**Powered glove for one right hand**

**Who and why**
- A hand-therapy clinic has a patient who can move the fingers but cannot grip.
- It needs a powered exoskeleton glove that adds force when a finger starts to push.
- Volume: one a year, made to the wearer. The clinic wants it in use soon and will adjust it itself.

**The hand it fits**
- Joint spacing, web to middle joint / to last joint / to tip: index 24/26/19 mm; middle and ring 28/33/23; little 22/22/19. Thumb from its base: 44/33/23.
- Finger roots about 30 mm apart.
- Widths: little finger 16 mm, other fingers 18, thumb 22.
- Folded hand: 70 × 55 mm.

**Targets**
- Carry 3 kg in the hand, 0.6 kg per digit.
- Worn mass: 350 g at most.
- Bend from straight, each joint by itself: knuckles 45°, middle joints 80°, fingertips 50°; thumb 45°, 60° and 40°.
- Knuckle and middle joint move separately, for both pinch and hook grips.
- Never drive a joint more than 5° backward.
- Close in 0.5 s, unloaded.
- Within 280 × 250 mm, hand open and cables plugged in.

**Use and safety**
- Indoors, dry, in one-hour sessions of short grips.
- A blocked finger must not overheat its drive.
- One switch cuts all power to the hand.
- Outside 5 V supply.
- No cut ends against the skin.

**Cost**
- A cheap product; cost matters a great deal.

**Maker**
- A small assistive-device workshop with printing, sewing, thermoforming, machining, sheet and wire work, moulding and electronics benches, and the usual catalogue and subcontract suppliers.

**Design reasoning**

**What a fingertip asks of a knuckle**

A load of 0.6 kg is 5.9 N. On the middle finger it acts 28 + 33 + 12.5 = 73.5 mm from the knuckle hinge, so it asks 0.43 N·m there. At the middle joint the lever is 45.5 mm and the torque 0.27 N·m. The straight thumb asks 0.53 N·m at its base.

Mass pulls the other way. A servo strong enough for 0.43 N·m is of the 40 g class, and five of those for the knuckles alone take 200 g of the 350 g. Micro servos of 9 to 13 g give 0.16 to 0.18 N·m at stall, and ten weigh 100 g. I take the micro servos, which leaves part of the load to fingers that can't grip: a miss that stays open, as the check below says.

**Ten servos for fifteen hinges**

One servo per digit would halve the motors, but then knuckle and middle joint bend together, and the hand can't both pinch and hook. Fifteen servos would put two on every finger. I use two per digit: one for the knuckle, and one for the middle joint with the fingertip coupled to it.

The knuckle servos sit in a row over the wrist. The others ride on the middle cages, where their links are short and don't cross the knuckle. The middle, little and thumb cages get the 0.18 N·m type.

**Cages that fit between the fingers**

A cloth glove with tendons is lighter, but a cord 10 mm from the joint needs 43 N for 0.43 N·m, and all of it presses on skin and bone. A rigid cage takes that force itself.

The finger roots are only 30 mm apart. Two wire eyes of 1.4 mm side by side on a 2 mm rivet make an index, middle or ring cage about 29 mm wide over the rivet heads, with 21.6 mm clear inside. Printed lugs of 2 mm each would make it 31.6 mm, and neighbours would collide. So the cages are bent wire. The little finger has 18.6 mm clear at its hinges and the thumb 25.6 mm.

**A knuckle that can't be reached**

The real knuckle is buried in the hand. The first place for a hinge beside a finger is the web, about 20 mm further forward. A closed first cage would then jam on the bending finger. I leave the knuckle ring and the first cage open below, so that the finger can tilt and slide under their arches. The hinge turns 80°; I estimate that the wearer's own knuckle then bends about 50°.

The thumb's root and first cage are open toward the hand in the same way, over the ball of the thumb.

**Pushing the knuckle from the wrist**

Each finger's wrist servo has a 14 mm horn. It pushes a 0.8 mm spring-steel wire through a guide tube to a brass lever on the first cage. With the horn square to the wire and the knuckle near 45°, the lever's arm is 18.7 mm. The torque is 0.16 × 18.7/14, less about 8 % lost in the tube: 0.20 N·m, or 2.7 N at the middle fingertip.

The wire is nearest to buckling with the finger straight. The horn then stands about 20° short of dead centre, and the wire's line passes only about 3.7 mm from its shaft, so a stalled servo can push 0.16/0.0037 = 43 N. The longest bare stretch, about 49 mm on the index finger, buckles at 17 N if both ends can turn and at about 35 N if the tube holds one. A finger that jams while straight can therefore bow its wire. The wire must become thicker or its bare stretch shorter, and then be tested.

The thumb's servo is close enough for a stiff 1.2 mm rod without a tube.

**Middle joint and fingertip from one horn**

The finger servo hangs horn-down over its cage with a two-armed horn. An 11.5 mm arm pushes a link back to the first cage, and an 8 mm arm pushes one forward to the tip cage. The links swing in two planes, so each starts in a small turned swivel and ends in a Z-bend through a brass plate.

The horn meets the servo's bracket 2° past straight, which stops middle joint and tip. The wrist horns stand so near dead centre that no turn bends a finger's knuckle back by more than 3°. The thumb's is set to the end stop inside its servo, and a wire stop on its root arch catches the first cage 1° past straight.

**Copper wire, and where it is thicker**

For a single glove no tooling pays. Wire is bent, plates are laser-cut, swivels are turned, and frame and cages are soldered by hand. Stainless wire is stronger, but it needs aggressive flux close to the skin and the coverings. Hard-drawn copper with a 400 MPa yield solders easily.

Rails and loops are 1.4 mm. Hoops, servo rails, brackets, stirrups and the arches that the drives push on are 1.8 mm. On the index finger a stalled servo twists two arches 10.6 mm apart with 15 N each; a 1.8 mm leg sees about 138 MPa from that, a 1.4 mm leg 293 MPa. A stirrup that takes the whole load would see 390 MPa in 1.4 mm wire, hardly under its yield; in 1.8 mm it sees 390 × (1.4/1.8)³ = 183 MPa. The thumb's servo can pull against its stop with 0.16 × 16/8.3 = 0.31 N·m, or 21 N at the root arch. That puts about 200 MPa in a 1.8 mm leg, where 1.4 mm would see about 430 and bend. Most stringers and struts are 1.6 mm, and one 2.5 mm bar runs along the edge of the hand.

The wires between the hoops end in feet lapped beside or outside their hoop, which keeps those cut ends off the skin. PVC covering goes on hoops, arches, stirrups and palm wires between the solder points.

**Feeling the push, and cutting the power**

Every digit has two force-sensing resistors: 13 mm under the tip and 7.6 mm in the middle cage, where a larger disc would reach the neighbouring bones in a fist. Each sensor commands one servo through its own microcontroller. The two controllers of a digit keep the sum of its angles under 140°, the thumb's under 90°, so that no tip is driven into the palm.

The 95 × 68 mm processor board stays on the table. Two 60 × 40 mm boards on the glove take the sensor and servo leads. Two multicore cables join them to the table through 21-contact SCART plugs, which are cheap and pull out. Pegged contacts stop the two from being swapped.

Ten stalled servos draw 7 A, so the supply is 5 V, 12 A behind a 7.5 A fuse. Each servo has a resettable fuse that holds 0.3 A and trips at 0.6 A, under its 0.7 A stall. The stop switch cuts both supplies to the hand; only the controllers' signals still reach it.

**Building and mending it**

File the cut ends near the skin round before soldering, and close each under a smooth bead of solder. Solder the rings and cages, wash off the flux and rivet each digit on the bench. Leave the free end of the thumb's stop a little long and without a bead. Once the thumb is riveted, file that end until a 0.25 mm feeler just passes between it and the saddle arch with the thumb straight, which is 1° at 14.5 mm. Stand digits and hoops on a hand-shaped jig and solder the frame round them. Then fit sensors, servos, links, guide tubes and push wires, and clamp the wires with the fingers straight. Boards and loom come last, the loom laid with slack for a full fist.

Servos sit on M2 studs with nuts, and the push wires are held by grub screws, so the clinic can change a servo or reset a finger without solder, except where a servo's lead is spliced in the loom.

**Check against the brief**

- 0.6 kg per digit, 3 kg in all: missed by the drives alone. They give about half of it at stall, and only 0.20 × 0.3/0.7 = 0.09 N·m at a finger's knuckle for long. The rest would fall to a patient who can't grip, so the servos must hold 0.43 N·m at a finger's knuckle, 0.27 at a middle joint and 0.53 at the thumb's base through a whole grip, with fuses, stop switch, supply, servo rails, push wires and cages to match.
- 350 g: missed. I estimate 370 g before the loom's wires. The stouter wire costs the difference. Lighter connectors than SCART, which still pull out and can't be swapped, must win some back. But stronger knuckle servos alone add about 5 × (40 − 9) = 155 g: which comes first for the clinic, the load or the 350 g?
- Bending: middle joints 90°, thumb 50° and 70°, met. Fingertips about 57° and thumb tip 48° by estimate, met. The wearer's knuckles, about 50°, to be tested. The controllers don't allow all full angles together.
- Separate knuckle and middle joint: met.
- Force when a finger starts to push: the sensors answer from 0.2 N, and the clinic can set each by its trimmer. Whether this patient's push is enough isn't shown; it must be measured.
- Backward: 3° at most on the fingers as drawn. The 2° left are only 0.035 × 18.5 = 0.65 mm of push wire, which clamping by hand can miss, so each horn must be turned through dead centre and the knuckle measured, and the wire reset if need be, before anyone wears the glove. The thumb's horn can only be set in 17° steps on its 21 splines, so its servo's end stop alone could miss by half a step, or 8.6 × 8.3/16 = 4.5° of the thumb, before any play. The stop on its root catches the first cage at 1°. Play of 0.3 mm in the hinge and about 0.5 mm of give in the arches add 0.8/14.5 rad = 3.2°, which makes 4.2°: met by estimate with this servo. One that gives 0.53 N·m at the thumb's base would bend the arches by 0.5 × 0.53/0.31 = 0.85 mm and let the thumb back 5.6°, so it needs stiffer arches at the stop.
- Closing time: at most 144° of horn at 500°/s is 0.29 s, met unloaded.
- Size: about 240 × 225 mm with both plugs seated, met.
- Fit: 2.6 mm spare at the little finger's hinges, 3.6 mm at the others; in the middle cages the stirrup's covering leaves 1.2 mm on the little finger, and together with a sensor's tail 1.6 mm on the other three fingers. Met. The wrist hoop is about 81 × 68 mm inside and lets the folded hand in. The other two are only about 35 mm high inside, so a hand folded to 55 mm can't pass them: it must flatten behind them, with the thumb turned out. That is to be tested, and if it fails, these hoops must be made higher or to open.
- Blocked finger: the fuse ends the stall; its trip time is to be tested, and so is the heat of a one-hour session. At 0.7 A it trips slowly, so each controller also stops its pulses after a set pushing time, to be found by test. The digit's other controller reads the angle from those pulses and then stops too, or it could drive the tip into the palm.
- 5 V supply, stop switch: met.
- No cut ends on the skin: to be tested. The hoops' own ends, under the palm, those of the knuckle stubs, at the webs, and those inside the cages, one of which points straight at the fingertip, lie close to it, so they are filed round and closed under a smooth bead of solder. The free end of the thumb's stop, over the back of the thumb, is only filed, with its rim rounded; whether it can nip the skin as it closes on the saddle arch is to be tested too.
- Cost: not costed. The parts are catalogue items, but the hand soldering is long. Parts and hours must be priced; the hours also decide how soon the clinic can use it, which isn't shown.

The weak spot is strength at stall. I estimate up to 330 MPa in brackets and cages, against 400 MPa. That covers a single stall: over millions of bends hard copper endures only about 100 MPa, and solder heat softens it. The number of grips must be settled and the wire sized for it. The soldered laps need full fillets. Stronger servos raise all these stresses in step, so brackets, cages, stirrups and the thumb's stop with its root arch must be sized for them. A finger that jams while straight may bow its push wire, and a fingertip that jams in a full fist may bend its link, whose load there must be worked out and its 1 mm wire thickened to suit.

The model that follows doesn't yet have the stronger servos, with what must match them, the lighter connectors, the stiffer push wires and tip links, or copper wire sized for the number of grips. These, the pushing time and the clinic's answer on load and weight hold up its release.

design.py (build123d, millimetres) builds the pieces and their assembly, and ends with product, the parts list, where each made piece names the folder of its shop programs. Its other words: bodies: what moves as one, the first standing still; joins: how the copies of a body hold; joints: a tree, each at 0 in the pose drawn; stops: copies that meet at the end of a range; loops: pins that close a linkage; couples: gears, screws, belts and cables; cables: drawn only; order: each copy with the way it comes from, and how far; show: about six seconds of the product at work; stands: false if it is held, hung or bolted down; beside: lies by the product; yearly: how many are made in a year; spec: the ratings, loads, sizes and flows of such a product; drives: what moves each axis; tools: tool points with their payload. Part 1 of 3:

FILE: design.py
"""Servo-driven exoskeleton glove for the right hand: a cage of soldered copper wire, fifteen hinges, and ten servos with their push wires and links."""

import math
from collections import namedtuple
from functools import cache
from itertools import pairwise

from build123d import *


# Wire
WIRE, HEAVY, STOUT = 1.4, 1.6, 1.8  # hard-drawn copper, yield 400 MPa: cages; frame; hoops, servo rails, brackets, board posts and stirrups, and the arches that the drives push on
EDGE_BAR = 2.5
COVER_D, COVER_PLAY = 2.8, 0.1  # its blue covering
SEAM = 0.05  # solder gap
LAP = WIRE + SEAM  # centre to centre of two soldered wires
KINK, STOUT_KINK = 1.5, 1.8  # smallest bend, on the centre line: never under the wire's diameter
FOOT, ARCH_FOOT, LONG_FOOT = 4.5, 4, 6  # length of a soldered lap, from its corner
SADDLE, SADDLE_ANGLE = 1.9, 54  # half width and slope of the hump where a wire crosses a hoop
EYE_R, STOUT_EYE_R, EYE_TURN = 1.85, 1.95, 295  # an eye for a 2 mm rivet or screw: 0.3 of play, 0.1 in the thicker ones
EYE_PLAY = 0.2  # between the two eyes of a hinge
RIVET_D, RIVET_GRIP, RIVET_HEAD_D, RIVET_HEAD_H = 2, 3.1, 3.5, 0.7
RIVET_SUNK_D = 3  # the inner end is set into the round mouth of its eye and filed flush

# Cages: x along the bone from its hinge, y across, z toward the back of the hand
Girth = namedtuple("Girth", "name narrow wide crown keel lean")  # half widths of knuckle ring and middle cage, and of first cage and tip; heights of arches and stirrups; x of the middle stirrup's keel
GIRTHS = ("Little", 10, 13, -11.2, 12.5), ("", 11.5, 14, -12.2, 14), ("Thumb", 13.5, 14.5, -12.7, 15)
SLIM, FULL, THICK = (Girth(name, half, half + WIRE + EYE_PLAY, *rest) for name, half, *rest in GIRTHS)  # 18.6, 21.6 and 25.6 clear at the hinges
SHOULDER = 5.5  # an arch curves in from this height
ARCH_X, INNER_ARCH_X = FOOT, 7.7  # an arch stands this far from its hinge; in a middle cage
STIRRUP_R, STIRRUP_X, KEEL_X = 4, 7.7, 12.5  # a stirrup leans away from its hinge, so that two of them stay apart in a fist
STUB = 9
THUMB_BALL, FLARE = 25, (7, 11)  # the thumb's root and first cage are open toward the hand, and their palm side stands out this far, over the ball of the thumb; straight ends of that rail
TIP_R = 11
TIP_ARCH_X = 12
PAD_D, PAD_T, PAD_X = 13, 0.3, 14.5  # under a fingertip
SMALL_PAD_D = 7.6  # in a middle cage, where it stays clear of the bones before and behind it
FILM_T, TAIL_W, TIP_TAIL = 0.4, 6, 26  # force sensor
TAIL_X = 2.2
TAIL_OUT = (18, 26, 22)  # a tail that leaves under the rail: its bend and its end from the sensor, and the height of that end
SHRINK_L = 28
STRIPPED = {  # bare for soldering: at the start, at the end and in the middle of a covered wire, and how far that lies off the middle
    "wide arch": (9, 9, 8.5), "tip arch": (9, 9, 7.5, 1.75), "root arch": (8, 8, 0), "saddle arch": (9, 9, 0), "padded stirrup": (6.5, 6.5, 17),
    "middle rail": (21, 22.5, 0), "tip loop": (23, 23, 4.5), "tip spine": (3.5, 6, 0),
}
SHOULDER_COVER = (8.2, 6)  # a narrow arch is covered on one shoulder, a ring arch on both: bare from its end, and from its middle

# Servo: origin in its bottom on the shaft, z toward the horn, the lead at +x
SERVO_L, SERVO_W, SERVO_H = 22.2, 12, 22.5
SHAFT_OFF = 5.3  # from the middle of the case
TAB_Z, TAB_T, TAB_SPAN, TAB_PITCH = 16, 2.3, 32.4, 28
BOSS_TOP, SPLINE_D, SPLINE_TOP = 26.5, 4.8, 30
LEAD_Z = 2.3
HORN_FACE, HORN_T, HUB_D, HUB_H = 31.2, 1.5, 7, 4
HORN_R, TIP_HORN_R, SHORT_HORN_R, LONG_HORN_R = 11.5, 8, 10, 14  # to the holes that are opened for the swivels of a back link, a tip link and the thumb's rod, and for a stopper
HORN_ROOT, HORN_TIP = 3, 2.2  # half widths of an arm
HORN_HOLES, HORN_SCREW = (5.5, 8, 11), 6
SEAT_Z = TAB_Z + TAB_T + STOUT / 2  # where the wire eye lies on the tab
LABEL, SCART_LABEL = (18, 7.5, 0.15), (20, 5.5, 0.15)
CASE_SCREWS = (SERVO_L - 3, SERVO_W - 3, 2, 2)

# Linkage
HORN_RISE = 6.5
Rod = namedtuple("Rod", "d bend step tail pin swivel_d swivel_h tongue hole_z hole")  # hard stainless wire; radius, side step and tail of its Z-bend, end of its L-bend; head and tongue of its swivel, height and size of the hole in it
LINK = Rod(1, 1, 1.5, 2.5, 2.4, 3, 4.3, 1, 2.8, 1.05)
ROD = LINK._replace(d=1.2, bend=1.2, step=1.8, tail=3, hole=1.25)  # the thumb's long push rod is thicker, so that a stalled servo doesn't buckle it
KEEPER_WALL, KEEPER_L, KEEPER_PLAY = 0.3, 1.5, 0.1  # crimped on the L-bend, behind the swivel
LINK_SQUARE = 12  # angle of the middle hinge
COLLAR = 0.6
JOURNAL_D, JOURNAL_L, JOURNAL_PLAY = 2, 1.6, 0.1
GROOVE_D, GROOVE_W, SWIVEL_END = 1.5, 0.5, 0.7  # for an E-clip DIN 6799 1.5
FINGER_SCREW = 8  # the studs of a digit's servo, soldered in the bracket
STRUT_Y, STRUT_KNEE, BRACKET_Y = 3, (2.8, 8.5), 7.7  # bracket of a finger servo; its front and rear strut bend this far over the crown
PUSH_WIRE, PUSH_LOSS = 0.8, 0.08
TUBE_D, TUBE_BORE, TUBE_END = 4, 3, 3.5  # clear guide tube, tied to two hoops, in which the wire has room to follow the arcs of horn and lever; it ends this far past the knuckle hoop
STOPPER_D, STOPPER_H, STOPPER_HOLE, STOPPER_Z, WIRE_END = 4.2, 5.5, 1.1, 2.4, 3.5  # linkage stopper, whose grub screw clamps a push wire; the wire's end stands out of it

# Brass plates
PLATE_T, PLATE_BAR, PLATE_BOSS, PLATE_CORNER = 0.8, 2.4, 4.4, 0.5
POST_BASE, POST_HOLE = 15, 1.4  # the side plate's triangle, and the hole in its apex
TIP_POST, TIP_BASE = (8, 17), 11  # the tip plate's hole, and the end of its base
LEVER_T, LEVER_HOLE = 1.5, (-8, 18.5)  # knuckle lever; its hole, from the hinge
LEVER_WINDOW, LEVER_BAR, LEVER_SOLE = 3.5, 3.2, 0.4  # underside of its bar over the crown; its feet end this far below the crown, short of the skin
STOP = 2  # degrees past straight at which a finger servo's horn meets its bracket, so that it can't bend a joint backward
THUMB_STOP, THUMB_STOP_Y = 1, 2  # degrees past straight at which the thumb's first cage meets the stop on its root; the stop's place across
THUMB_LEVER_AT, THUMB_LEVER_HOLE = (-9, 14), 2  # in the thumb's side plate

# Metric screws
M2_HEAD, M2_NUT = (4, 1.6), (4, 1.6)
M3_HEAD, M3_NUT = (5.6, 2.4), (5.5, 2.4)
SLOTTED_HEAD, SLOT = (5.6, 1.8), (0.8, 0.8)  # M3
EDGE_SCREW, EDGE_SCREW_AT = 5, (33, -61, 30)  # it stands in a nut that is soldered to the edge stringer

# Boards of the glove: x along the long side, the SCART socket at the far edge
BOARD_L, BOARD_W, BOARD_T, BOARD_CORNER = 60, 40, 1.6, 1
BOARD_HOLE, BOARD_INSET = 2.2, 2.7
BOARD_HOLES = [(x, y) for y in (BOARD_INSET, BOARD_W - BOARD_INSET) for x in (BOARD_INSET, BOARD_L - BOARD_INSET)]
POST_NECK = 4  # from a hole to where the legs of its post part
NUT_WAYS = {"Rear board post": (0, 1), "Outer board post": (1, 0), "Rear side post": (-1, 0), "Corner side post": (0, 1)}  # these posts' nuts are slid in from the side
PITCH, PIN, XH_PLUG = 2.54, 0.64, (13.3, 4.2, 7.5)
GRIP = 0.04  # a plug on its pins, a shrunk sleeve on its film, a crimp on its wire
SCART_AT = (30, 38)  # middle of its back wall
SCART_L, SCART_H, SCART_DEEP, SCART_EARS, SCART_PITCH = 47, 16, 13.5, 63, 3.81  # EN 50049 socket
SCART_ROWS = (-1.6, -6.68)  # its 21 tails stand in two rows, 5.08 apart
SCART_KEYS = {"Servo": 5, "Sensor": 1}  # the contact that is pulled from each cable's plug and pegged in its socket, so that the two can't be swapped
SHROUD, SHROUD_H, KEY_W = 0.8, 6.5, 1  # of a pin header
TRIMMER = (4.8, 9.5, 10)  # type 3296
TRIMMERS = [(SCART_AT[0] + (k - 4.5 + (0.25 if k > 4 else -0.25)) * 2 * PITCH, 25) for k in range(10)]
RIBBON_AT, RETURNS_AT = (11, 12), [(29, 9), (45, 9)]
SPARE_HOLE, SPARE_HOLES = 1, [(BOARD_L / 2 + k * PITCH, BOARD_INSET) for k in range(-9, 10)]  # along the near edge of the sensor board
SPARE_HOLES += [(BOARD_L / 2 + side * k * PITCH, BOARD_INSET + row * PITCH) for side in (-1, 1) for k, row in ((10, 11), (10, 12), (9, 12))]  # and beside its socket
EDGE_LAND, EDGE_LANDS = (2, 1.6), [(x, BOARD_W / 2 + k * PITCH) for x in (1.7, BOARD_L - 1.7) for k in range(-5, 6)]  # tinned, along its short edges
SERVO_SOCKETS = [(50 - 2 * PITCH * (k % 5), (17, 7.5)[k // 5]) for k in range(10)]
PLUG_H, RIBBON_H = 14, 9

# Processor board, on the table beside the glove
MAIN_L, MAIN_W, MAIN_HOLE, MAIN_INSET, MAIN_SCREW = 95, 68, 3.2, 4.5, 10
MAIN_HOLES = [(x, y) for y in (MAIN_INSET, MAIN_W - MAIN_INSET) for x in (MAIN_INSET, MAIN_L - MAIN_INSET)]
MAIN_AT, SCART_PLUGS_AT = (66, -264), {"Servo": (-3, -188), "Sensor": (52, -157)}
SERVO_CABLE_AT, SENSOR_CABLE_AT, CABLE_PINS = (76, 25), (54, 60), {"Servo": 11, "Sensor": 7}
STOP_AT, STOP_PITCH = (80, 54), 10
MULTICORE, CABLE_PLUG_H = 6.5, 16
COIL_AT, COIL_R, COIL_RISE = (-8, -244), (27, 34), 8  # the spare length of the two cables lies on the table
SCART_PLUG_L, SCART_PLUG_T, SCART_OUTLET = 33, 18, (-37, 27)  # angled plug: its cable leaves at the end, along the board

# Loom
VOLTS, SERVO_AMPS = 5, 0.7  # supply, and a servo at stall
FUSE_AMPS = 0.3  # what the resettable fuse of a servo holds; it trips at twice that, and so ends a stall
CORE = 1.2
TIE_W, TIE_T, TIE_HEAD = 2.5, 0.9, (5, 5.5, 4)
HOOP_BOW = 0.12  # room in a tie for the curve of a hoop
FLAG = (7, 4.5, 0.3)
SPLICE_L = 12

# Lengths of the three cages, the servo's shaft in the middle one, the side plate's hole from the middle hinge, the lever's place across the first cage, the servo's lean toward the little finger, the kind of tip
Size = namedtuple("Size", "name girth first middle tip shaft post lever tilt kind")
INDEX, LONG = Size("Index", FULL, 24, 26, 22, 22, (4, 15.5), 2, -15, "Short"), Size("Long", FULL, 28, 33, 26, 23.8, (6, 14.5), -2, 4, "Long")
LITTLE, THUMB = Size("Little", SLIM, 22, 22, 22, 20.5, (10, 11.5), -3, 15, "Short"), Size("Thumb", THICK, 44, 33, 26, 23.8, (4, 14.5), None, 0, "Long")
TAIL_CURL = {"Short": 0, "Long": 24}  # of a tip sensor's tail

# The hand, as worn: x toward the fingertips, y toward the thumb, z up.
# A stance is x, y, z, then the roll toward the little finger, the pitch downward and the yaw toward the thumb.
LIFT = 76
# The knuckle hinges lie at the webs, 20 ahead of the wearer's knuckles. So the first cages are open below, and the finger tilts and slides in them as they close
DIGIT_TABLE = {  # size, stance of the knuckle hinge, the two driven angles as drawn, their ranges, colour of the servo
    "thumb": (THUMB, (-12, 25, 25, -142, 54, 49), (10, 55), (50, 70), "Black"),  # it stands off the palm and closes against the pad of the index finger
    "index": (INDEX, (59, 36.5, 57.5, 22, 0, 5), (0, 4), (80, 90), "Blue"),
    "middle": (LONG, (65, 6.5, 53.5, 20, 0, 3), (0, 4), (80, 90), "Black"),
    "ring": (LONG, (65, -21.5, 44, 18, 0, 1), (0, 4), (80, 90), "Blue"),
    "little": (LITTLE, (62, -48, 31.5, 12, 4, -9.5), (0, 14), (80, 90), "Black"),
}
# A finger's horn stands just short of dead centre when the knuckle is straight, so that no turn of it bends that joint back by more than 3 degrees. The thumb's is set to the end stop in its servo
WRIST_TABLE = {  # stance of the servo's bottom, its shaft toward the fingers (1) or the elbow (-1), the horn's direction when the digit is straight
    "thumb": ((-30.5, 30.5, 97.5, -44, -7.5, 4), 1, 220),
    "index": ((-28.5, -8.5, 118.5, -7.5, 2, 4), -1, 190),
    "middle": ((-27, -36, 103, 27.5, -2.5, 0), 1, 181),
    "ring": ((-23, -61, 96.5, 31, -2, -3), -1, 175),
    "little": ((-19.5, -85.5, 75.5, 60, 0, -3), 1, 175),
}
TUBE_TABLE = {  # where a guide tube crosses the middle hoop and the knuckle hoop, in line with its two stoppers, and its length
    "index": ((12, 77), (25, 73), 54), "middle": ((-8.5, 73), (-5, 69), 49), "ring": ((-33.5, 66), (-31.5, 60.5), 49), "little": ((-51.5, 59), (-54, 51), 43),
}
WRIST_SCREWS = {"thumb": (20, 12), "index": (8, 8), "middle": (16, 16), "ring": (20, 16), "little": (20, 16)}  # lengths; the second stands under the lead
HORN_WAY = {"index": 160, "ring": 160}  # these two horns stand under the rear rail: they are passed in from that side, and pushed up on their splines
FRAME_WAYS = {  # the first ending that a frame wire's name has says from which side it is laid on
    "servo rail": (-1, 0, 1), "Little stringer": (1, 0, 1), "Edge stringer": (0, -1, 0), "Thumb stringer": (0, 1, 0), "stringer": (0, 0, 1), "palm wire": (0, 0, -1), "Thumb stay": (0, -1, 0),
    "upper stay": (0, 1, 0), "lower stay": (0, 0, -1), "stay": (0, 1, 1), "rear strut": (-2, 0, -1), "strut": (1, 0, 1), "board post": (0, 1, 1), "side post": (0, -1, 0),
}
SLANT = 22  # of a shrink sleeve on its sensor's tail
SENSOR_TABLE = {"thumb": (55, 0, -1), "index": (0, -1, 1), "middle": (0, -1, -1), "ring": (0, -1, -1), "little": (-124, 0, -1)}  # turn of the side sensor on its pad, slant of its sleeve and of the tip's
RAIL_X, RAIL_FLAT = 18.4, 5.5  # the servo rails, from the middle of a servo
HOOPS = {  # corners x, y, z, bend radius; the ends lap under the palm. The wrist hoop hangs deep under the wrist, so that the whole hand slips through
    "Wrist hoop": [(-41, -26, -4), (-41, 20, 2, 24), (-39, 18, 68, 22), (-36, -28, 67, 50), (-33, -62, 52, 16), (-37, -66, -9, 24), (-41 + STOUT + SEAM, -26, -4)],
    "Middle hoop": [(6, -30, 28), (3, 32, 44, 12), (0, 32, 81, 15), (4, -14, 72, 70), (9, -52, 60.5, 20), (11, -69, 47, 10), (10, -59, 19, 10), (6 + STOUT + SEAM, -30, 28)],
    "Knuckle hoop": [(37, 11, 35.5), (38, 49.5, 43.5, 12), (42, 49.5, 76.5, 20), (44, -10, 68.5, 70), (45, -38, 58.5, 50), (43, -61.5, 48.5, 9), (39, -53, 13, 9), (38, -12, 30, 40), (37 + STOUT + SEAM, 11, 35.5)],
}


# Wires: a path is a list of straights and arcs along the centre line


def spot(place, x=0, y=0, z=0):
    return (place * Pos(x, y, z)).position


def way(place, x=0, y=0, z=0):
    return spot(place, x, y, z) - place.position


def bent(*corners, radius=KINK):
    """The path through corners (x, y, z) or (x, y, z, bend radius)."""
    points = [Vector(*tuple(c)[:3]) for c in corners]
    path, start = [], points[0]
    for before, here, after, corner in zip(points, points[1:], points[2:], corners[1:]):
        r = (*corner, radius)[3]
        a, b = (here - before).normalized(), (after - here).normalized()
        half = math.radians(a.get_angle(b)) / 2
        if half < 1e-4:
            continue
        into, out = here - a * r * math.tan(half), here + b * r * math.tan(half)
        straight = (into - start).dot(a)
        assert straight > -1e-4, f"no room for the bend at {here}"
        if straight > 1e-4:
            path.append(Edge.make_line(start, into))
        path.append(Edge.make_three_point_arc(into, here + (b - a).normalized() * r * (1 / math.cos(half) - 1), out))
        start = out
    return path + [Edge.make_line(start, points[-1])]


def curl(at, heading, toward, radius=EYE_R, angle=EYE_TURN):
    """Three points of an eye that leaves a wire's end."""
    at, heading, toward = Vector(at), Vector(heading), Vector(toward)
    return [at + heading * radius * math.sin(t) + toward * radius * (1 - math.cos(t)) for t in (0, math.radians(angle / 2), math.radians(angle))]


def with_eyes(path, start=True, end=True):
    """The path with hinge eyes that curl toward the palm."""
    first = [Edge.make_three_point_arc(*curl(path[0] @ 0, -(path[0] % 0), (0, 0, -1))[::-1])] if start else []
    last = [Edge.make_three_point_arc(*curl(path[-1] @ 1, path[-1] % 1, (0, 0, -1)))] if end else []
    return first + path + last


def length(path):
    return sum(e.length for e in path)


def stretch(path, start, end):
    """The part of a path between two distances along it."""
    out, run = [], 0
    for e in path:
        a, b = max(start - run, 0), min(end - run, e.length)
        if b - a > 0.01:
            p, q, r = (e @ (s / e.length) for s in (a, (a + b) / 2, b))
            out.append(Edge.make_line(p, r) if e.geom_type == GeomType.LINE else Edge.make_three_point_arc(p, q, r))
        run += e.length
    return out


def wire(path, d=WIRE, bore=0):
    with BuildPart() as part:
        with BuildSketch(Plane(path[0] @ 0, z_dir=path[0] % 0)):
            Circle(d / 2)
            if bore:
                Circle(bore / 2, mode=Mode.SUBTRACT)
        sweep(path=Wire(path))
    return part.part


def covering(path, *spans, core=WIRE):
    """The blue covering of a wire, over spans (from, to) along it."""
    return Part([wire(stretch(path, *span), COVER_D, core + COVER_PLAY).solid() for span in spans])


def cage_covering(path, kind, core=WIRE):
    whole, (start, end, middle, shift, *_) = length(path), (*STRIPPED[kind], 0)
    half = (whole - middle) / 2 + shift
    return covering(path, *([(start, half), (half + middle, whole - end)] if middle else [(start, whole - end)]), core=core)


def shoulder_covering(path, core=WIRE):
    return covering(path, (SHOULDER_COVER[0], length(path) / 2 - SHOULDER_COVER[1]), core=core)


def ball_covering(path, kind, core=WIRE):
    """Over the ball of the thumb, short of the crown."""
    return covering(path, (STRIPPED[kind][0], length(path) - length(ring_arch_path(THICK)) / 2 - SHOULDER_COVER[1]), core=core)


# Cage wires

RAIL_Z = EYE_R
UNDER_RAIL = RAIL_Z - (WIRE + STOUT) / 2 - SEAM
FLUSH = (STOUT - WIRE) / 2  # a stout arch stands this far off the middle of its rail, so that one side of it is flush
SADDLE_BALL = THUMB_BALL + WIRE + EYE_PLAY


def rail_path(span):
    return with_eyes(bent((0, 0, RAIL_Z), (span, 0, RAIL_Z)))


def flared_rail_path():
    out = SADDLE_BALL - THICK.wide
    return with_eyes(bent((0, out, RAIL_Z), (FLARE[0], out, RAIL_Z), (THUMB.first - FLARE[1], 0, RAIL_Z), (THUMB.first, 0, RAIL_Z), radius=3))


def stub_path():
    return with_eyes(bent((-STUB, 0, RAIL_Z), (0, 0, RAIL_Z)), start=False)


def on_rail(d):
    return RAIL_Z + (WIRE + d) / 2 + SEAM


def arch_path(left, right, crown, d, foot=-ARCH_FOOT):
    r, z = crown - SHOULDER, on_rail(d)
    return bent((foot, left, z), (0, left, z), (0, left, crown, r), (0, -right, crown, r), (0, -right, z), (foot, -right, z), radius=max(d, KINK))


def ring_arch_path(girth):
    return arch_path(girth.narrow, girth.narrow, girth.crown, WIRE)


def wide_arch_path(girth):
    return arch_path(girth.wide - FLUSH, girth.wide - FLUSH, girth.crown, STOUT)


def narrow_arch_path(girth):
    return arch_path(girth.narrow + FLUSH, girth.narrow + FLUSH, girth.crown, STOUT)


def tip_arch_path(girth):
    return arch_path(girth.wide, girth.wide, girth.crown, WIRE)


def root_arch_path():
    return arch_path(THUMB_BALL + FLUSH, THICK.narrow + FLUSH, THICK.crown, STOUT, ARCH_FOOT)


def saddle_arch_path():
    return arch_path(SADDLE_BALL - FLUSH, THICK.wide - FLUSH, THICK.crown, STOUT)


def thumb_stop_path():
    """Lapped to the front of the thumb's root arch; its end meets the saddle arch just past straight."""
    x, y, z = STOUT + SEAM - ARCH_X, THUMB_STOP_Y, THICK.crown
    end = spot(Rot(0, -THUMB_STOP, 0), ARCH_X, 0, z).X - STOUT / 2
    return bent((x, y - LONG_FOOT, z), (x, y, z), (end, y, z), radius=STOUT_KINK)


def stirrup_path(half, keel_x, keel):
    side = [(STIRRUP_X - FOOT, UNDER_RAIL, STOUT_KINK), (STIRRUP_X, UNDER_RAIL, STOUT_KINK), (keel_x, keel, STIRRUP_R)]
    return bent(*[(x, half, z, r) for x, z, r in side], *[(x, -half, z, r) for x, z, r in side[::-1]])


def narrow_stirrup_path(girth):
    return stirrup_path(girth.narrow, girth.lean, girth.keel)


def wide_stirrup_path(girth):
    return stirrup_path(girth.wide, KEEL_X, girth.keel)


def tip_loop_path(size):
    half = size.girth.wide
    return with_eyes(bent((0, half, RAIL_Z), (size.tip, half, RAIL_Z), (size.tip, -half, RAIL_Z), (0, -half, RAIL_Z), radius=TIP_R))


def spine_path(size):
    over, front = size.girth.crown + LAP, size.tip + LAP
    return bent((TIP_ARCH_X - 1, 0, over), (front, 0, over, 10), (front, 0, RAIL_Z - LAP, LAP), (size.tip - 1, 0, RAIL_Z - LAP))


def servo_seat(size):
    """Where a digit's servo hangs in the middle cage, horn down."""
    return Rot(size.tilt, 0, 0) * Pos(size.shaft, 0, size.girth.crown + HORN_RISE + HORN_FACE) * Rot(180, 0, 0)


def bracket_path(size):
    """A loop round the gear case with an eye under each tab, and two struts. Each strut is soldered along an arch, down to the rail and, where there is room, along that: the rear one on the back link's side, the front one on the tip link's."""
    half, crown, lap, z = size.girth.narrow, size.girth.crown, STOUT + SEAM, on_rail(STOUT)
    lean, high = Rot(size.tilt, 0, 0), crown + HORN_RISE + HORN_FACE - TAB_Z - TAB_T - STOUT / 2
    room = size.middle - 2 * INNER_ARCH_X - ARCH_FOOT - lap - 0.3

    def leg(out, arch, knee, foot):
        screw = size.shaft - SHAFT_OFF + out * TAB_PITCH / 2
        outer, inner, x, side = screw + out * STOUT_EYE_R, screw - out * STOUT_EYE_R, arch + lap, out * (half + FLUSH)
        upper = [(outer, STRUT_Y, crown + knee), (outer, STRUT_Y, high), (outer, -STOUT_EYE_R, high, STOUT_EYE_R), (inner, -STOUT_EYE_R, high, STOUT_EYE_R), (inner, BRACKET_Y, high)]
        ending = [(x + foot, side, z), (x, side, z)] if foot > STOUT_KINK else [(x, side, z + STOUT / 2 + 0.1)]
        return [*ending, (x, side, crown, crown - SHOULDER), (x, -STRUT_Y / 2, crown + STOUT / 2 * (out < 0)), *[(*spot(lean, *corner[:3]), *corner[3:]) for corner in upper]]

    return bent(*leg(-1, INNER_ARCH_X, STRUT_KNEE[1], min(LONG_FOOT, room)), *leg(1, size.middle - INNER_ARCH_X, STRUT_KNEE[0], LONG_FOOT)[::-1], radius=STOUT_KINK)


def link_path(span, pin, rod=LINK):
    """A push rod with an L-bend for its swivel and a Z-bend for its plate; the holes that it joins lie on x, the first along y and the second along pin."""
    end = Vector(span, 0, 0)
    onward = (Vector(1, 0, 0) - pin * pin.X).normalized()
    return bent((0, rod.pin, 0), (0, -rod.step, 0), end - pin * rod.step, end + pin * rod.step, end + pin * rod.step + onward * rod.tail, radius=rod.bend)


def pad(d):
    with BuildPart() as part:
        with BuildSketch():
            Circle(d / 2)
        extrude(amount=PAD_T)
    return part.part


def truss(rear, front, triangles):
    """A bar from rear to front along a rail, and open triangles on it: the ends of each base, the apex."""
    on_bar = lambda x: (x, RAIL_Z + LAP / 2)
    with BuildSketch() as windows:
        for start, end, apex, _ in triangles:
            with BuildSketch() as window:
                Polygon(on_bar(start), on_bar(end), apex, align=None)
                offset(amount=-PLATE_BAR / 2)
                fillet(window.vertices(), PLATE_CORNER)
    with BuildPart() as part:
        with BuildSketch():
            for start, end, apex, _ in triangles:
                with BuildSketch():
                    Polygon(on_bar(start), on_bar(end), apex, align=None)
                    offset(amount=PLATE_BAR / 2)
            SlotCenterPoint(on_bar((rear + front) / 2), on_bar(front), 2 * LAP)
            add(windows.sketch, mode=Mode.SUBTRACT)
            for *_, apex, bore in triangles:
                with Locations(apex):
                    Circle(PLATE_BOSS / 2)
                    Circle(bore / 2, mode=Mode.SUBTRACT)
        extrude(amount=PLATE_T)
    return part.part


def plate_y(size):
    return size.girth.wide + WIRE / 2 + SEAM


def side_plate(size):
    """Lies along the rail of a first cage and takes the back link, on the thumb also the push rod; y is the cage's z."""
    end = size.first - PLATE_BAR - 1
    lever = [(PLATE_BAR + 1, size.first - POST_BASE - PLATE_BAR - 1, THUMB_LEVER_AT, THUMB_LEVER_HOLE)] * (size == THUMB)
    return truss(PLATE_BAR + 1, end, [(size.first - POST_BASE, end, (size.first + size.post[0], size.post[1]), POST_HOLE), *lever])


def make_tip_plate():
    """Lies along the tip loop and takes the tip link."""
    return truss(PLATE_BAR + 1, TIP_BASE, [(PLATE_BAR + 1, TIP_BASE, TIP_POST, POST_HOLE)])


def knuckle_lever(size):
    """Stands on the two arches of a first cage, and reaches back over the knuckle ring for the push wire; y is the cage's z."""
    crown, half, (nose, high) = size.girth.crown, PLATE_BOSS / 2, LEVER_HOLE
    sole, under, top = crown - LEVER_SOLE, crown + LEVER_WINDOW, crown + LEVER_WINDOW + LEVER_BAR
    rear, front = ARCH_X, size.first - ARCH_X
    with BuildPart() as part:
        with BuildSketch() as outline:
            Polygon((nose, high + half), (nose, under), (rear - half, under), (rear - half, sole), (rear + half, sole), (rear + half, under), (front - half, under), (front - half, sole),
                    (front + half, sole), (front + half, under), (front - half, top), (rear, top), align=None)
            fillet(outline.vertices().filter_by(lambda v: v.X > nose), PLATE_CORNER)
            with Locations(LEVER_HOLE):
                Circle(half)
                Circle((JOURNAL_D + JOURNAL_PLAY) / 2, mode=Mode.SUBTRACT)
            with Locations((rear, crown - STOUT), (front, crown - STOUT)):
                SlotCenterToCenter(2 * STOUT, STOUT + 2 * SEAM, rotation=90, mode=Mode.SUBTRACT)
        extrude(amount=LEVER_T)
    return part.part


def swivel(rod):
    """Turns in the horn; its tongue takes the L-bend of a link or rod. The collar's face is z = 0."""
    journal, neck, head = (JOURNAL_D - JOURNAL_PLAY / 2) / 2, JOURNAL_L + GROOVE_W, rod.swivel_d
    with BuildPart() as part:
        with BuildSketch(Plane.XZ):
            Polygon((0, rod.swivel_h), (0, -neck - SWIVEL_END), (journal - 0.2, -neck - SWIVEL_END), (journal, 0.2 - neck - SWIVEL_END), (journal, -neck), (GROOVE_D / 2, -neck),
                    (GROOVE_D / 2, -JOURNAL_L), (journal, -JOURNAL_L), (journal, 0), (head / 2, 0), (head / 2, rod.swivel_h), align=None)
        revolve(axis=Axis.Z)
        with Locations(*[(0, side * (rod.tongue + head) / 2, COLLAR + rod.swivel_h / 2) for side in (-1, 1)]):
            Box(2 * head, head, rod.swivel_h, mode=Mode.SUBTRACT)
        with Locations((0, 0, rod.hole_z)):
            Cylinder(rod.hole / 2, head, rotation=(90, 0, 0), mode=Mode.SUBTRACT)
    return part.part


def make_guide_tube(long):
    with BuildPart() as part:
        with BuildSketch():
            Circle(TUBE_D / 2)
            Circle(TUBE_BORE / 2, mode=Mode.SUBTRACT)
        extrude(amount=long)
    return part.part


# Bought parts

BASE = (Align.CENTER, Align.CENTER, Align.MIN)
HANGING = (Align.CENTER, Align.CENTER, Align.MAX)


def make_servo_case():
    with BuildPart() as part:
        with BuildSketch(), Locations((-SHAFT_OFF, 0)):
            RectangleRounded(SERVO_L, SERVO_W, 0.8)
        extrude(amount=SERVO_H)
        with BuildSketch(Plane.XY.offset(TAB_Z)), Locations((-SHAFT_OFF, 0)):
            RectangleRounded(TAB_SPAN, SERVO_W - 0.4, 0.6)
            with GridLocations(TAB_PITCH, 0, 2, 1):
                Circle(1.1, mode=Mode.SUBTRACT)
            with GridLocations(TAB_SPAN - 1.5, 0, 2, 1):
                Rectangle(2, 1.1, mode=Mode.SUBTRACT)
        extrude(amount=TAB_T)
        with BuildSketch(Plane.XY.offset(SERVO_H)):  # gear cover
            Circle(SERVO_W / 2 - 0.2)
            with Locations((-5, 0)):
                SlotOverall(8, 5.4)
        extrude(amount=BOSS_TOP - SERVO_H)
        for z in (3, TAB_Z - 1):  # seams of the bottom cap and the gear cover
            with BuildSketch(Plane.XY.offset(z)), Locations((-SHAFT_OFF, 0)):
                Rectangle(SERVO_L + 1, SERVO_W + 1)
                RectangleRounded(SERVO_L - 0.4, SERVO_W - 0.4, 0.6, mode=Mode.SUBTRACT)
            extrude(amount=0.25, mode=Mode.SUBTRACT)
        with Locations((-SHAFT_OFF, 0, 0)), GridLocations(*CASE_SCREWS):
            Cylinder(0.95, 0.7, align=BASE, mode=Mode.SUBTRACT)
        with Locations((SERVO_L / 2 - SHAFT_OFF, 0, LEAD_Z)):  # lead outlet
            Box(1, 4, 1.5, mode=Mode.SUBTRACT)
        with Locations((0, 0, SERVO_H)):
            Cylinder(SPLINE_D / 2 + 0.05, BOSS_TOP, align=BASE, mode=Mode.SUBTRACT)
    return part.part


def make_case_screws():
    with BuildPart() as part, Locations((-SHAFT_OFF, 0, 0)), GridLocations(*CASE_SCREWS):
        Cylinder(0.9, 0.7, align=BASE)
        with PolarLocations(0, 2, angular_range=180):
            Box(1.1, 0.3, 0.35, align=BASE, mode=Mode.SUBTRACT)
    return part.part


def make_servo_output():
    with BuildPart() as part:
        with Locations((0, 0, SERVO_H + 0.05)):
            Cylinder(SPLINE_D / 2, SPLINE_TOP - SERVO_H - 0.05, align=BASE)  # 21 splines
        with Locations((0, 0, SPLINE_TOP)):
            Cylinder(1, HORN_SCREW, align=HANGING, mode=Mode.SUBTRACT)
    return part.part


def make_horn(*arms):
    """Its outer face is z = 0; its first arm points along x, a second one the other way."""
    with BuildPart() as part:
        Cylinder(HUB_D / 2, HUB_H, align=HANGING)
        with BuildSketch():
            for reach, side in zip(arms, (1, -1)):
                Polygon(*[(side * x, side * y) for x, y in ((0, -HORN_ROOT), (reach, -HORN_TIP), (reach, HORN_TIP), (0, HORN_ROOT))], align=None)
                with Locations((side * reach, 0)):
                    Circle(HORN_TIP)
                    Circle((JOURNAL_D + JOURNAL_PLAY) / 2, mode=Mode.SUBTRACT)
                with Locations(*[(side * r, 0) for r in HORN_HOLES if r < reach - HORN_TIP]):
                    Circle(0.5, mode=Mode.SUBTRACT)
        extrude(amount=-HORN_T)
        with Locations((0, 0, SPLINE_TOP - HORN_FACE)):
            Cylinder(SPLINE_D / 2, HUB_H, align=HANGING, mode=Mode.SUBTRACT)
        Cylinder(1.1, HUB_H, align=HANGING, mode=Mode.SUBTRACT)
    return part.part


def make_label(size=LABEL):
    with BuildPart() as part:
        Box(*size, align=HANGING)
    return part.part


def make_screw(shank, d=2, head=M2_HEAD):
    """ISO 7045."""
    with BuildPart() as part:
        Cylinder(head[0] / 2, head[1], align=BASE)
        fillet(part.edges().sort_by(Axis.Z)[-1], head[1] / 2)
        with Locations((0, 0, head[1])), PolarLocations(0, 2, angular_range=180):
            Box(d, d / 4, head[1] / 2, align=HANGING, mode=Mode.SUBTRACT)
        Cylinder(d / 2, shank, align=HANGING)
    return part.part


def make_edge_screw():
    """ISO 1580."""
    with BuildPart() as part:
        Cylinder(SLOTTED_HEAD[0] / 2, SLOTTED_HEAD[1], align=BASE)
        fillet(part.edges().sort_by(Axis.Z)[-1], SLOTTED_HEAD[1] / 2)
        with Locations((0, 0, SLOTTED_HEAD[1])):
            Box(SLOTTED_HEAD[0], *SLOT, align=HANGING, mode=Mode.SUBTRACT)
        Cylinder(1.5, EDGE_SCREW, align=HANGING)
    return part.part


def make_nut(d=2, size=M2_NUT):
    """ISO 4032."""
    with BuildPart() as part:
        with BuildSketch():
            RegularPolygon(size[0] / 2, 6, major_radius=False)
            Circle(d / 2, mode=Mode.SUBTRACT)
        extrude(amount=size[1])
    return part.part


def make_rivet():
    """As set: a domed head outside, and the other end sunk in the inner eye."""
    with BuildPart() as part:
        with BuildSketch(Plane.XZ):
            with BuildLine():
                rim, shank, sunk = RIVET_HEAD_D / 2, RIVET_D / 2, RIVET_SUNK_D / 2
                Polyline((rim, 0), (shank, 0), (shank, sunk - shank - RIVET_GRIP), (sunk, -RIVET_GRIP), (0, -RIVET_GRIP), (0, RIVET_HEAD_H))
                RadiusArc((0, RIVET_HEAD_H), (rim, 0), (rim**2 + RIVET_HEAD_H**2) / (2 * RIVET_HEAD_H))
            make_face()
        revolve(axis=Axis.Z)
    return part.part


def make_stopper():
    """Turns in a horn or lever, whose face is z = 0; the wire runs through it along x, under the grub screw."""
    with BuildPart() as part:
        Cylinder(STOPPER_D / 2, STOPPER_H, align=BASE)
        Cylinder(JOURNAL_D / 2 - JOURNAL_PLAY / 4, JOURNAL_L + GROOVE_W + SWIVEL_END, align=HANGING)
        with BuildSketch(Plane.XY.offset(-JOURNAL_L)):
            Circle(JOURNAL_D)
            Circle(GROOVE_D / 2, mode=Mode.SUBTRACT)
        extrude(amount=-GROOVE_W, mode=Mode.SUBTRACT)
        with Locations((0, 0, STOPPER_Z)):
            Cylinder(STOPPER_HOLE / 2, STOPPER_D + 1, rotation=(0, 90, 0), mode=Mode.SUBTRACT)
        with BuildSketch(Plane.XY.offset(STOPPER_H)):  # the M3 grub screw and its socket
            Circle(1.6)
            Circle(1.4, mode=Mode.SUBTRACT)
            RegularPolygon(0.75, 6, major_radius=False)
        extrude(amount=-0.8, mode=Mode.SUBTRACT)
    return part.part


def make_keeper(rod):
    with BuildPart() as part:
        with BuildSketch():
            Circle(rod.d / 2 + KEEPER_WALL)
            Circle((rod.d - GRIP) / 2, mode=Mode.SUBTRACT)
        extrude(amount=KEEPER_L)
    return part.part


def make_clip():
    """DIN 6799 1.5."""
    with BuildPart() as part:
        with BuildSketch():
            Circle(2)
            Circle(GROOVE_D / 2, mode=Mode.SUBTRACT)
            Polygon((0, -0.6), (2.2, -1), (2.2, 1), (0, 0.6), align=None, mode=Mode.SUBTRACT)
        extrude(amount=0.4)
    return part.part


def band(path):
    """A strip of sensor film along a flat path. Its width lies level and square to the start, also where the path leans."""
    with BuildPart() as part:
        with BuildSketch(flat := Plane(path[0] @ 0, path[0] % 0, (path[0] % 0).cross(path[2] % 0))):
            with BuildLine():
                add([flat.to_local_coords(edge) for edge in path])
            trace(line_width=FILM_T)
        extrude(amount=TAIL_W / 2, dir=tail_width(path), both=True)
    return part.part


def tail_width(path):
    return Vector(0, 0, 1).cross(path[0] % 0)


def tip_tail(size):
    """The tail runs out under the fingertip and curls up in front of it."""
    z, lean = FILM_T / 2, TAIL_CURL[size.kind]
    reach = size.tip - PAD_X + 5 + lean / 3
    return bent((0, 0, z), (reach, 0, z), (reach - TIP_TAIL * math.sin(math.radians(lean)), 0, TIP_TAIL * math.cos(math.radians(lean))), radius=8)


def pad_z(girth):
    return girth.keel + STOUT / 2 + SEAM


def side_tail(girth):
    """A finger's tail climbs inside the cage, leaning back, crosses the finger and leaves it upward. Those of the thumb and the little finger leave under the rail and climb outside."""
    z, side, top = FILM_T / 2, girth.narrow - 1.8, girth.crown - 1.2 - pad_z(girth) - PAD_T
    if girth != FULL:
        return bent((0, 0, z), (TAIL_OUT[0], 0, z, 6), (TAIL_OUT[1], 0, TAIL_OUT[2]))
    back = lambda high: (TAIL_X - girth.lean) * (high - z) / (top - z)
    return bent(*[(back(high), y, high, r) for y, high, r in ((0, z, 0), (side, z, 5), (side, top, 7), (-2, top, 4), (-5.5, top + 7, 0))])


def tail_end(path):
    return Plane(path[-1] @ 1, path[-1] % 1, (path[-1] % 1).cross(tail_width(path))).location


def make_sensor(tail, d=PAD_D):
    with BuildPart() as part:
        Cylinder(d / 2, FILM_T, align=BASE)
        add(band(tail))
        with Locations(tail_end(tail)):
            Cylinder(TAIL_W / 2 - 0.2, FILM_T)
    return part.part


def make_shrink_sleeve():
    """Covers the joint of a sensor's tail and its two wires, which leave along x."""
    with BuildPart() as part:
        for x, wide, high in ((0, 8, 1.8), (12, 7.4, 3), (18, 5, 3), (SHRINK_L, 4, 2.6)):
            with BuildSketch(Plane.YZ.offset(x)):
                SlotOverall(wide, high)
        loft(ruled=True)
        Box(7, TAIL_W + 0.8, FILM_T - GRIP, mode=Mode.SUBTRACT)
        with BuildSketch(Plane.YZ.offset(3)):
            SlotOverall(2 * CORE + 0.4, CORE + 0.2)
        extrude(amount=SHRINK_L, mode=Mode.SUBTRACT)
    return part.part


# Linkage of a digit, worked out in its middle cage. The back link runs on the little-finger side, the tip link on the thumb side.


def root(f, low, high):
    for _ in range(24):
        middle = (low + high) / 2
        low, high = (middle, high) if f(middle) * f(low) > 0 else (low, middle)
    return low


def strut_gap(turn):
    """From the flank of the horn's longer arm to the bracket's front strut."""
    strut = spot(Rot(0, 0, -turn), TAB_PITCH / 2 - SHAFT_OFF + STOUT_EYE_R, -STRUT_Y)
    flank = Vector(HORN_R, HORN_ROOT - HORN_TIP).normalized()
    return (strut + (0, HORN_ROOT)).cross(flank).Z - STOUT / 2


HORN_STOP = root(strut_gap, -10, 20)  # the horn's turn counts from here


def horn_place(size, turn):
    return servo_seat(size) * Pos(0, 0, HORN_FACE) * Rot(0, 0, HORN_STOP + turn)


def swivel_post(size, turn, side):
    return horn_place(size, turn) * Pos(HORN_R if side > 0 else -TIP_HORN_R, 0, SEAM)


def link_gap(size, side, turn, angle):
    """From the hole in a swivel to the hole in the side plate (1) or the tip plate (-1), whose cage stands at that angle."""
    y, (x, z) = plate_y(size) + PLATE_T / 2, size.post if side > 0 else TIP_POST
    hole = spot(Rot(0, -angle, 0), x, -y, z) if side > 0 else spot(Pos(size.middle, 0, 0) * Rot(0, angle, 0), x, y, z)
    return hole - spot(swivel_post(size, turn, side), 0, 0, LINK.hole_z)


@cache
def link_span(size, side):
    return round(link_gap(size, side, 0, -STOP).length, 1)


@cache
def linkage(size, middle):
    """The horn's turn and the tip's angle at that angle of the middle hinge."""
    turn = root(lambda t: link_gap(size, 1, t, middle).length - link_span(size, 1), -10, 155)
    return turn, root(lambda a: link_gap(size, -1, turn, a).length - link_span(size, -1), -20, 110)


def stop_angle(size):
    return root(lambda middle: link_gap(size, 1, 0, middle).length - link_span(size, 1), -10, 10)


def link_frame(post, along, outward):
    """x from the swivel at post to the plate, y along the swivel's hole."""
    across = along.cross(way(post, 0, 0, 1))
    across *= math.copysign(1, across.dot(outward))
    return Plane(spot(post, 0, 0, LINK.hole_z), along, along.cross(across)).location


def link_place(size, side, middle):
    turn, tip = linkage(size, middle)
    return link_frame(swivel_post(size, turn, side), link_gap(size, side, turn, middle if side > 0 else tip), Vector(0, -side, 0))


def finger_link_path(size, side):
    """Its Z-bend lies square to the plate early in the stroke, halfway through the link's swing."""
    return link_path(link_span(size, side), way(link_place(size, side, LINK_SQUARE).inverse(), 0, -side, 0))


# Hand frame: three hoops, stringers saddled over them and lapped to them, and two rails that carry the wrist servos


def stance(x, y, z, roll, pitch, yaw):
    return Pos(x, y, z) * Rot(0, 0, yaw) * Rot(0, pitch, 0) * Rot(roll, 0, 0)


KNUCKLE = {name: stance(*row[1]) for name, row in DIGIT_TABLE.items()}
WRIST = {name: stance(*row[0]) for name, row in WRIST_TABLE.items()}
SENSOR_BOARD = WRIST["thumb"] * Pos(TAB_PITCH / 2 - BOARD_INSET, -BOARD_INSET, M2_NUT[1] - TAB_Z)  # its first hole sits on that servo's front screw
SERVO_BOARD = Plane((7, -80, 0), (0, 0, 1), (0, -1, 0)).location

Node = namedtuple("Node", "host at along out")  # where one wire crosses another
Lap = namedtuple("Lap", "host at along out")  # where a wire's foot lies beside another: its middle, the way that its cut end points, and the side away from the hand
FRAME, BARE, HOSTS = {}, {}, {}  # each wire's path, the places on it that stay bare, and the wires that it is soldered to


@cache
def stations(name):
    """The distance along a frame wire, the place, the edge that it is on and the share of that edge, every half millimetre."""
    found, run = [], 0
    for e in FRAME[name]:
        long, count = e.length, int(e.length * 2) + 1
        found += [(run + long * k / count, tuple(e @ (k / count)), e, k / count) for k in range(count + 1)]
        run += long
    return found


def nearest(name, point):
    point = tuple(point)
    run, at, e, share = min(stations(name), key=lambda station: math.dist(station[1], point))
    return run, Vector(at), e % share


def on_hoop(name, y, z):
    """The nearest place on a hoop, its direction there, and the way out of it."""
    middle = sum((Vector(c[:3]) for c in HOOPS[name][1:-1]), Vector()) / (len(HOOPS[name]) - 2)
    _, at, tangent = nearest(name, (middle.X, y, z))
    return at, tangent, Vector(1, 0, 0).cross(tangent).normalized() * -1


def hoop_node(name, y, z, along=(1, 0, 0)):
    """A crossing on the outside of a hoop."""
    at, tangent, out = on_hoop(name, y, z)
    along = (Vector(along) - tangent * tangent.dot(Vector(along))).normalized()
    normal = along.cross(tangent)
    return Node(name, at, along, normal * math.copysign(1, normal.dot(out)))


def hoop_lap(name, y, z, turn):
    """The foot points the way that the hoop runs (1: up the thumb's side and over the back), or against it (-1)."""
    at, tangent, out = on_hoop(name, y, z)
    return Lap(name, at, tangent * turn, out)


def wire_lap(name, near, turn):
    _, at, tangent = nearest(name, near)
    return Lap(name, at, tangent * turn, Vector())


def crown(digit, turn=-1):
    place = KNUCKLE[digit]
    return Lap((digit, "crown"), spot(place, -ARCH_X, 0, DIGIT_TABLE[digit][0].girth.crown), way(place, 0, turn, 0), way(place, 0, 0, 1))


def gauge(name):
    if name == ("thumb", "crown"):
        return STOUT
    if not isinstance(name, str) or name.endswith(("palm wire", "web stay")):
        return WIRE
    return EDGE_BAR if name == "Edge stringer" else STOUT if name.endswith(("hoop", "servo rail", "post")) else HEAVY


def stub_y(digit, side):
    return THUMB_BALL if (digit, side) == ("thumb", 1) else side * DIGIT_TABLE[digit][0].girth.narrow


def along_stub(name, digit, side, *places):
    """Corners (x, z) of a frame wire that is lapped on the outside of a knuckle stub."""
    y = stub_y(digit, side) + side * ((WIRE + gauge(name)) / 2 + SEAM)
    HOSTS[name] = [(digit, "stub", side)]
    return [spot(KNUCKLE[digit], x, y, RAIL_Z + z) for x, z in places]


def foot(name, lap, toward):
    """The two corners of a foot, from its cut end. It lies on that side of its host which faces the rest of the wire, but never on the side of the skin."""
    side = toward - lap.at
    side -= lap.along * side.dot(lap.along)
    side -= lap.out * min(side.dot(lap.out), 0)
    middle, half = lap.at + side.normalized() * ((gauge(name) + gauge(lap.host)) / 2 + SEAM), lap.along * (FOOT if gauge(name) < STOUT else LONG_FOOT) / 2
    BARE.setdefault(name, []).append(middle - half)
    BARE.setdefault(lap.host, []).extend([lap.at - half, lap.at, lap.at + half])
    return [middle + half, middle - half]


def saddle(name, node):
    """The three corners of a hump over a hoop."""
    lap, slope = (gauge(name) + gauge(node.host)) / 2 + SEAM, math.radians(SADDLE_ANGLE)
    half = SADDLE * max(lap, gauge(name)) / LAP
    peak, drop = node.at + node.out * (max(lap, gauge(name)) * (1 / math.cos(slope) - 1) + lap), node.out * half * math.tan(slope)
    BARE.setdefault(name, []).extend([peak - drop + node.along * side for side in (-half, half)] + [peak])
    BARE[node.host].extend(node.at + node.along.cross(node.out) * side for side in (-1, 1))
    return [peak - drop - node.along * half, (*peak, max(lap, gauge(name))), peak - drop + node.along * half]


def run_wire(name, *stops):
    """A frame wire through plain corners and over nodes, with a foot at each end that is a lap."""
    place = lambda stop: stop.at if isinstance(stop, (Node, Lap)) else Vector(*tuple(stop)[:3])
    corners = []
    for k, stop in enumerate(stops):
        if isinstance(stop, Lap):
            corners += foot(name, stop, place(stops[-2]))[::-1] if k else foot(name, stop, place(stops[1]))
        else:
            corners += saddle(name, stop) if isinstance(stop, Node) else [stop]
    FRAME[name] = bent(*corners, radius=max(gauge(name), KINK))
    HOSTS[name] = [stop.host for stop in stops if isinstance(stop, (Node, Lap))] + HOSTS.pop(name, [])


def servo_rail(name, end, first, last):
    """It has a notch under the tab of each servo, and both its ends are lapped to a hoop."""
    tip, corners = end * (TAB_PITCH / 2 - STOUT_EYE_R), []
    for place in WRIST.values():
        half = [(end * RAIL_X, RAIL_FLAT, STOUT_KINK), (end * RAIL_X, STOUT_EYE_R, STOUT_KINK), (tip, STOUT_EYE_R, STOUT_EYE_R)]
        corners += [(*spot(place, x, y, -SEAT_Z), r) for x, y, r in half + [(x, -y, r) for x, y, r in half[::-1]]]
    run_wire(name, first, *corners, last)


def board_post(name, board, hole, heading, first, *last):
    """A hairpin under a board's hole, open toward heading, whose two legs spread to the frame and brace each other."""
    place, r = board * Pos(*hole, -STOUT / 2) * Rot(0, 0, heading), STOUT_EYE_R
    run_wire(name, first, spot(place, POST_NECK, r), (*spot(place, -r, r), r), (*spot(place, -r, -r), r), spot(place, POST_NECK, -r), *last)


def web_stay(digit, side, back, palm):
    """A V round the web of two fingers, from the back of the knuckle hoop to its palm side. Its tip holds a stub, so nothing fixed lies under a finger."""
    name = f"{digit.title()} {'inner' if side > 0 else 'outer'} web stay"
    run_wire(name, back if isinstance(back, Lap) else hoop_lap(K, *back), *along_stub(name, digit, side, (-8, 6.5), (-3.6, 3.4), (-3.6, 0), (-STUB - 0.5, 0)), hoop_lap(K, *palm))


W, M, K = HOOPS
for hoop, corners in HOOPS.items():
    start, after, before, end = (Vector(corners[k][:3]) for k in (0, 1, -2, -1))
    lap = (after - before).normalized() * FOOT
    FRAME[hoop] = bent(start - lap, (*(start + lap), 5), *corners[1:-1], (*(end - lap), 5), end + lap)
    BARE[hoop] = [at + lap * k for at in (start, end) for k in (-1, 0, 1)]

run_wire("Inner stringer", hoop_lap(W, -5, 68, 1), (-14, -1, 69, 8), hoop_node(M, 1, 76), hoop_node(K, 4, 70), crown("middle"))
run_wire("Outer stringer", hoop_lap(W, -42, 62, -1), (-14, -44, 59, 8), hoop_node(M, -42, 64), hoop_lap(K, -42, 56, -1))
servo_rail("Rear servo rail", -1, hoop_lap(W, 14, 60, -1), hoop_lap(W, -62, 41, 1))
servo_rail("Front servo rail", 1, hoop_lap(M, 29, 72, -1), hoop_lap(M, -66, 48, 1))

run_wire("Little stringer", wire_lap("Front servo rail", (-6, -42, 82), -1), hoop_node(K, -48, 52, (1, 0, -0.4)), crown("little"))
run_wire("Edge stringer", hoop_lap(W, -63, 28, 1), hoop_node(M, -64, 33), hoop_node(K, -57, 30), *along_stub("Edge stringer", "little", -1, (-STUB - 1, 0), (-4, 0)))
run_wire("Thumb stringer", hoop_lap(W, 18, 48, -1), (-33, 27, 54, 6), hoop_node(M, 32, 58, (1, 0.5, 0.1)), (20, 44, 59, 12), hoop_node(K, 49, 60), *along_stub("Thumb stringer", "index", 1, (-STUB - 0.5, 0), (-3.5, 0)))
run_wire("Index stay", hoop_lap(K, 35, 74, -1), crown("index"))
run_wire("Ring stay", hoop_lap(K, -25, 62, 1), crown("ring"))
web_stay("index", -1, (17.5, 72, 1), (30, 39, 1))
web_stay("middle", 1, (10.5, 71, 1), (21, 37, -1))
web_stay("middle", -1, (-12, 67, 1), (1.5, 33, 1))
web_stay("ring", 1, wire_lap("Middle outer web stay", (49, -9, 63), -1), (-6.5, 31, -1))
web_stay("ring", -1, (-38.5, 57, 1), (-25.5, 24, 1))
web_stay("little", 1, (-44, 54, 1), (-33.5, 21, -1))
for digit, (wrist, middle, knuckle) in {"index": ((-16, -3, 1), (-3, 35), (38, 42, 1)), "middle": ((-26, -4, -1), (-13, 32), (-4, 32, 1)), "ring": ((-35, -5, 1), (-21, 30), (-22, 26, 1)), "little": ((-45, -6, -1), (-44, 24), (-41, 18, 1))}.items():
    run_wire(f"{digit.title()} palm wire", hoop_lap(W, *wrist), hoop_node(M, *middle, (1, 0, 0.3)), hoop_lap(K, *knuckle))
run_wire("Thumb stay", hoop_lap(W, 19, 22, -1), crown("thumb"))
run_wire("Thumb upper stay", wire_lap("Thumb stringer", (-27, 28, 55), -1), *along_stub("Thumb upper stay", "thumb", -1, (-STUB - 0.5, 0), (-3.6, 0), (-3.6, -3.4)), hoop_lap(M, 31, 50, 1))
run_wire("Thumb lower stay", hoop_lap(W, 2, 0, 1), *along_stub("Thumb lower stay", "thumb", 1, (-STUB - 0.5, 0), (-3.5, 0)))
run_wire("Inner strut", wire_lap("Front servo rail", (-10, 4, 95), 1), hoop_lap(M, 6, 77, -1))
run_wire("Outer strut", wire_lap("Front servo rail", (-3, -59.5, 76), -1), hoop_lap(M, -60, 54.5, 1))
run_wire("Inner rear strut", wire_lap("Rear servo rail", (-45.5, -21, 92), -1), hoop_lap(W, -13, 68, -1))
run_wire("Middle rear strut", wire_lap("Rear servo rail", (-43.5, -35.5, 82), 1), hoop_lap(W, -26, 67, -1))
run_wire("Outer rear strut", wire_lap("Rear servo rail", (-39, -60, 74), 1), hoop_lap(W, -52, 57, -1))
board_post("Inner board post", SENSOR_BOARD, BOARD_HOLES[1], 135, hoop_lap(K, 10, 71, 1), hoop_lap(K, 41, 73, -1))
board_post("Outer board post", SENSOR_BOARD, BOARD_HOLES[3], 120, hoop_lap(M, 32, 65, 1), (37.5, 53, 61, 6), hoop_lap(K, 48, 50, -1))
board_post("Rear board post", SENSOR_BOARD, BOARD_HOLES[2], -90, hoop_lap(M, 32, 65, 1), wire_lap("Thumb stringer", (-18, 29, 56), -1))
board_post("Top side post", SERVO_BOARD, BOARD_HOLES[1], 135, hoop_lap(M, -66, 40, 1), hoop_lap(W, -60, 49, -1))
board_post("Low side post", SERVO_BOARD, BOARD_HOLES[0], 45, hoop_lap(W, -61, 2, 1), hoop_lap(M, -57, 23, 1))
board_post("Rear side post", SERVO_BOARD, BOARD_HOLES[2], 0, hoop_lap(W, -53, -4, 1), hoop_lap(W, -64, 19, -1))
board_post("Corner side post", SERVO_BOARD, BOARD_HOLES[3], 180, wire_lap("Edge stringer", (-14, -65, 32), 1), hoop_lap(W, -63, 32, 1))
COVERED = [name for name in FRAME if name.endswith(("hoop", "stringer", "palm wire")) and name != "Edge stringer"]


def frame_covering(name, clear=1.5):
    """Blue from node to node."""
    stops = sorted(nearest(name, point)[0] for point in BARE[name])
    return covering(FRAME[name], *[(a + clear, b - clear) for a, b in pairwise(stops) if b - a > 2 * clear + 2.5], core=gauge(name))


# Drive of a knuckle: the horn slides a push wire through its guide tube to the lever. The thumb's servo is near enough for a stiff rod.


def wrist_seat(digit):
    return WRIST[digit] * Rot(0, 0, 90 - 90 * WRIST_TABLE[digit][1]) * Pos(SHAFT_OFF, 0, 0) * Rot(180, 0, 0)


def wrist_horn(digit, turn):
    _, shaft_end, rest = WRIST_TABLE[digit]
    return wrist_seat(digit) * Pos(0, 0, HORN_FACE) * Rot(0, 0, 90 - 90 * shaft_end - rest + turn)


def horn_post(digit, turn):
    """Where the stopper or swivel stands on a wrist horn."""
    return wrist_horn(digit, turn) * Pos(SHORT_HORN_R if digit == "thumb" else LONG_HORN_R, 0, SEAM)


def lever_post(digit, angle):
    """Where the stopper stands on a knuckle lever."""
    return KNUCKLE[digit] * Rot(0, angle, 0) * Pos(LEVER_HOLE[0], DIGIT_TABLE[digit][0].lever - LEVER_T / 2 - SEAM, LEVER_HOLE[1]) * Rot(90, 0, 0)


@cache
def tube_ties(digit):
    """The two nodes at which a guide tube lies on the hoops, and the tube's centre over each."""
    along = Vector(1, 0, 0)
    for _ in range(3):
        nodes = [hoop_node(hoop, *place, along) for hoop, place in zip((M, K), TUBE_TABLE[digit])]
        centres = [n.at + n.out * (STOUT + TUBE_D) / 2 for n in nodes]
        along = (centres[1] - centres[0]).normalized()
    return nodes, centres


for digit in TUBE_TABLE:  # the hoops are bare under the ties
    for n in tube_ties(digit)[0]:
        BARE[n.host] += [n.at + n.along.cross(n.out) * side for side in (-3, 0, 3)]


def wire_length(digit, turn, angle):
    """From stopper to stopper, through both ties."""
    line = [spot(horn_post(digit, turn), 0, 0, STOPPER_Z), *tube_ties(digit)[1], spot(lever_post(digit, angle), 0, 0, STOPPER_Z)]
    return sum((b - a).length for a, b in pairwise(line))


def in_mouth(mouth, along, hole):
    """A push wire lies on that side of its tube's mouth where the stopper stands."""
    off = hole - mouth - along * (hole - mouth).dot(along)
    return mouth + off.normalized() * min(off.length, (TUBE_BORE - PUSH_WIRE) / 2 - SEAM)


def thumb_lever_hole(angle):
    return KNUCKLE["thumb"] * Rot(0, angle, 0) * Pos(THUMB_LEVER_AT[0], -plate_y(THUMB) - PLATE_T / 2, THUMB_LEVER_AT[1])


def rod_gap(turn, angle):
    return thumb_lever_hole(angle).position - spot(horn_post("thumb", turn), 0, 0, ROD.hole_z)


ROD_SPAN = round(rod_gap(0, 0).length * 2) / 2


@cache
def wrist_turn(digit, angle):
    if digit == "thumb":
        return root(lambda turn: rod_gap(turn, angle).length - ROD_SPAN, -10, 150)
    return root(lambda turn: wire_length(digit, turn, angle) - wire_length(digit, 0, 0), -5, 155)


def rod_place(angle):
    turn = wrist_turn("thumb", angle)
    return link_frame(horn_post("thumb", turn), rod_gap(turn, angle), way(thumb_lever_hole(angle), 0, 0, 1))
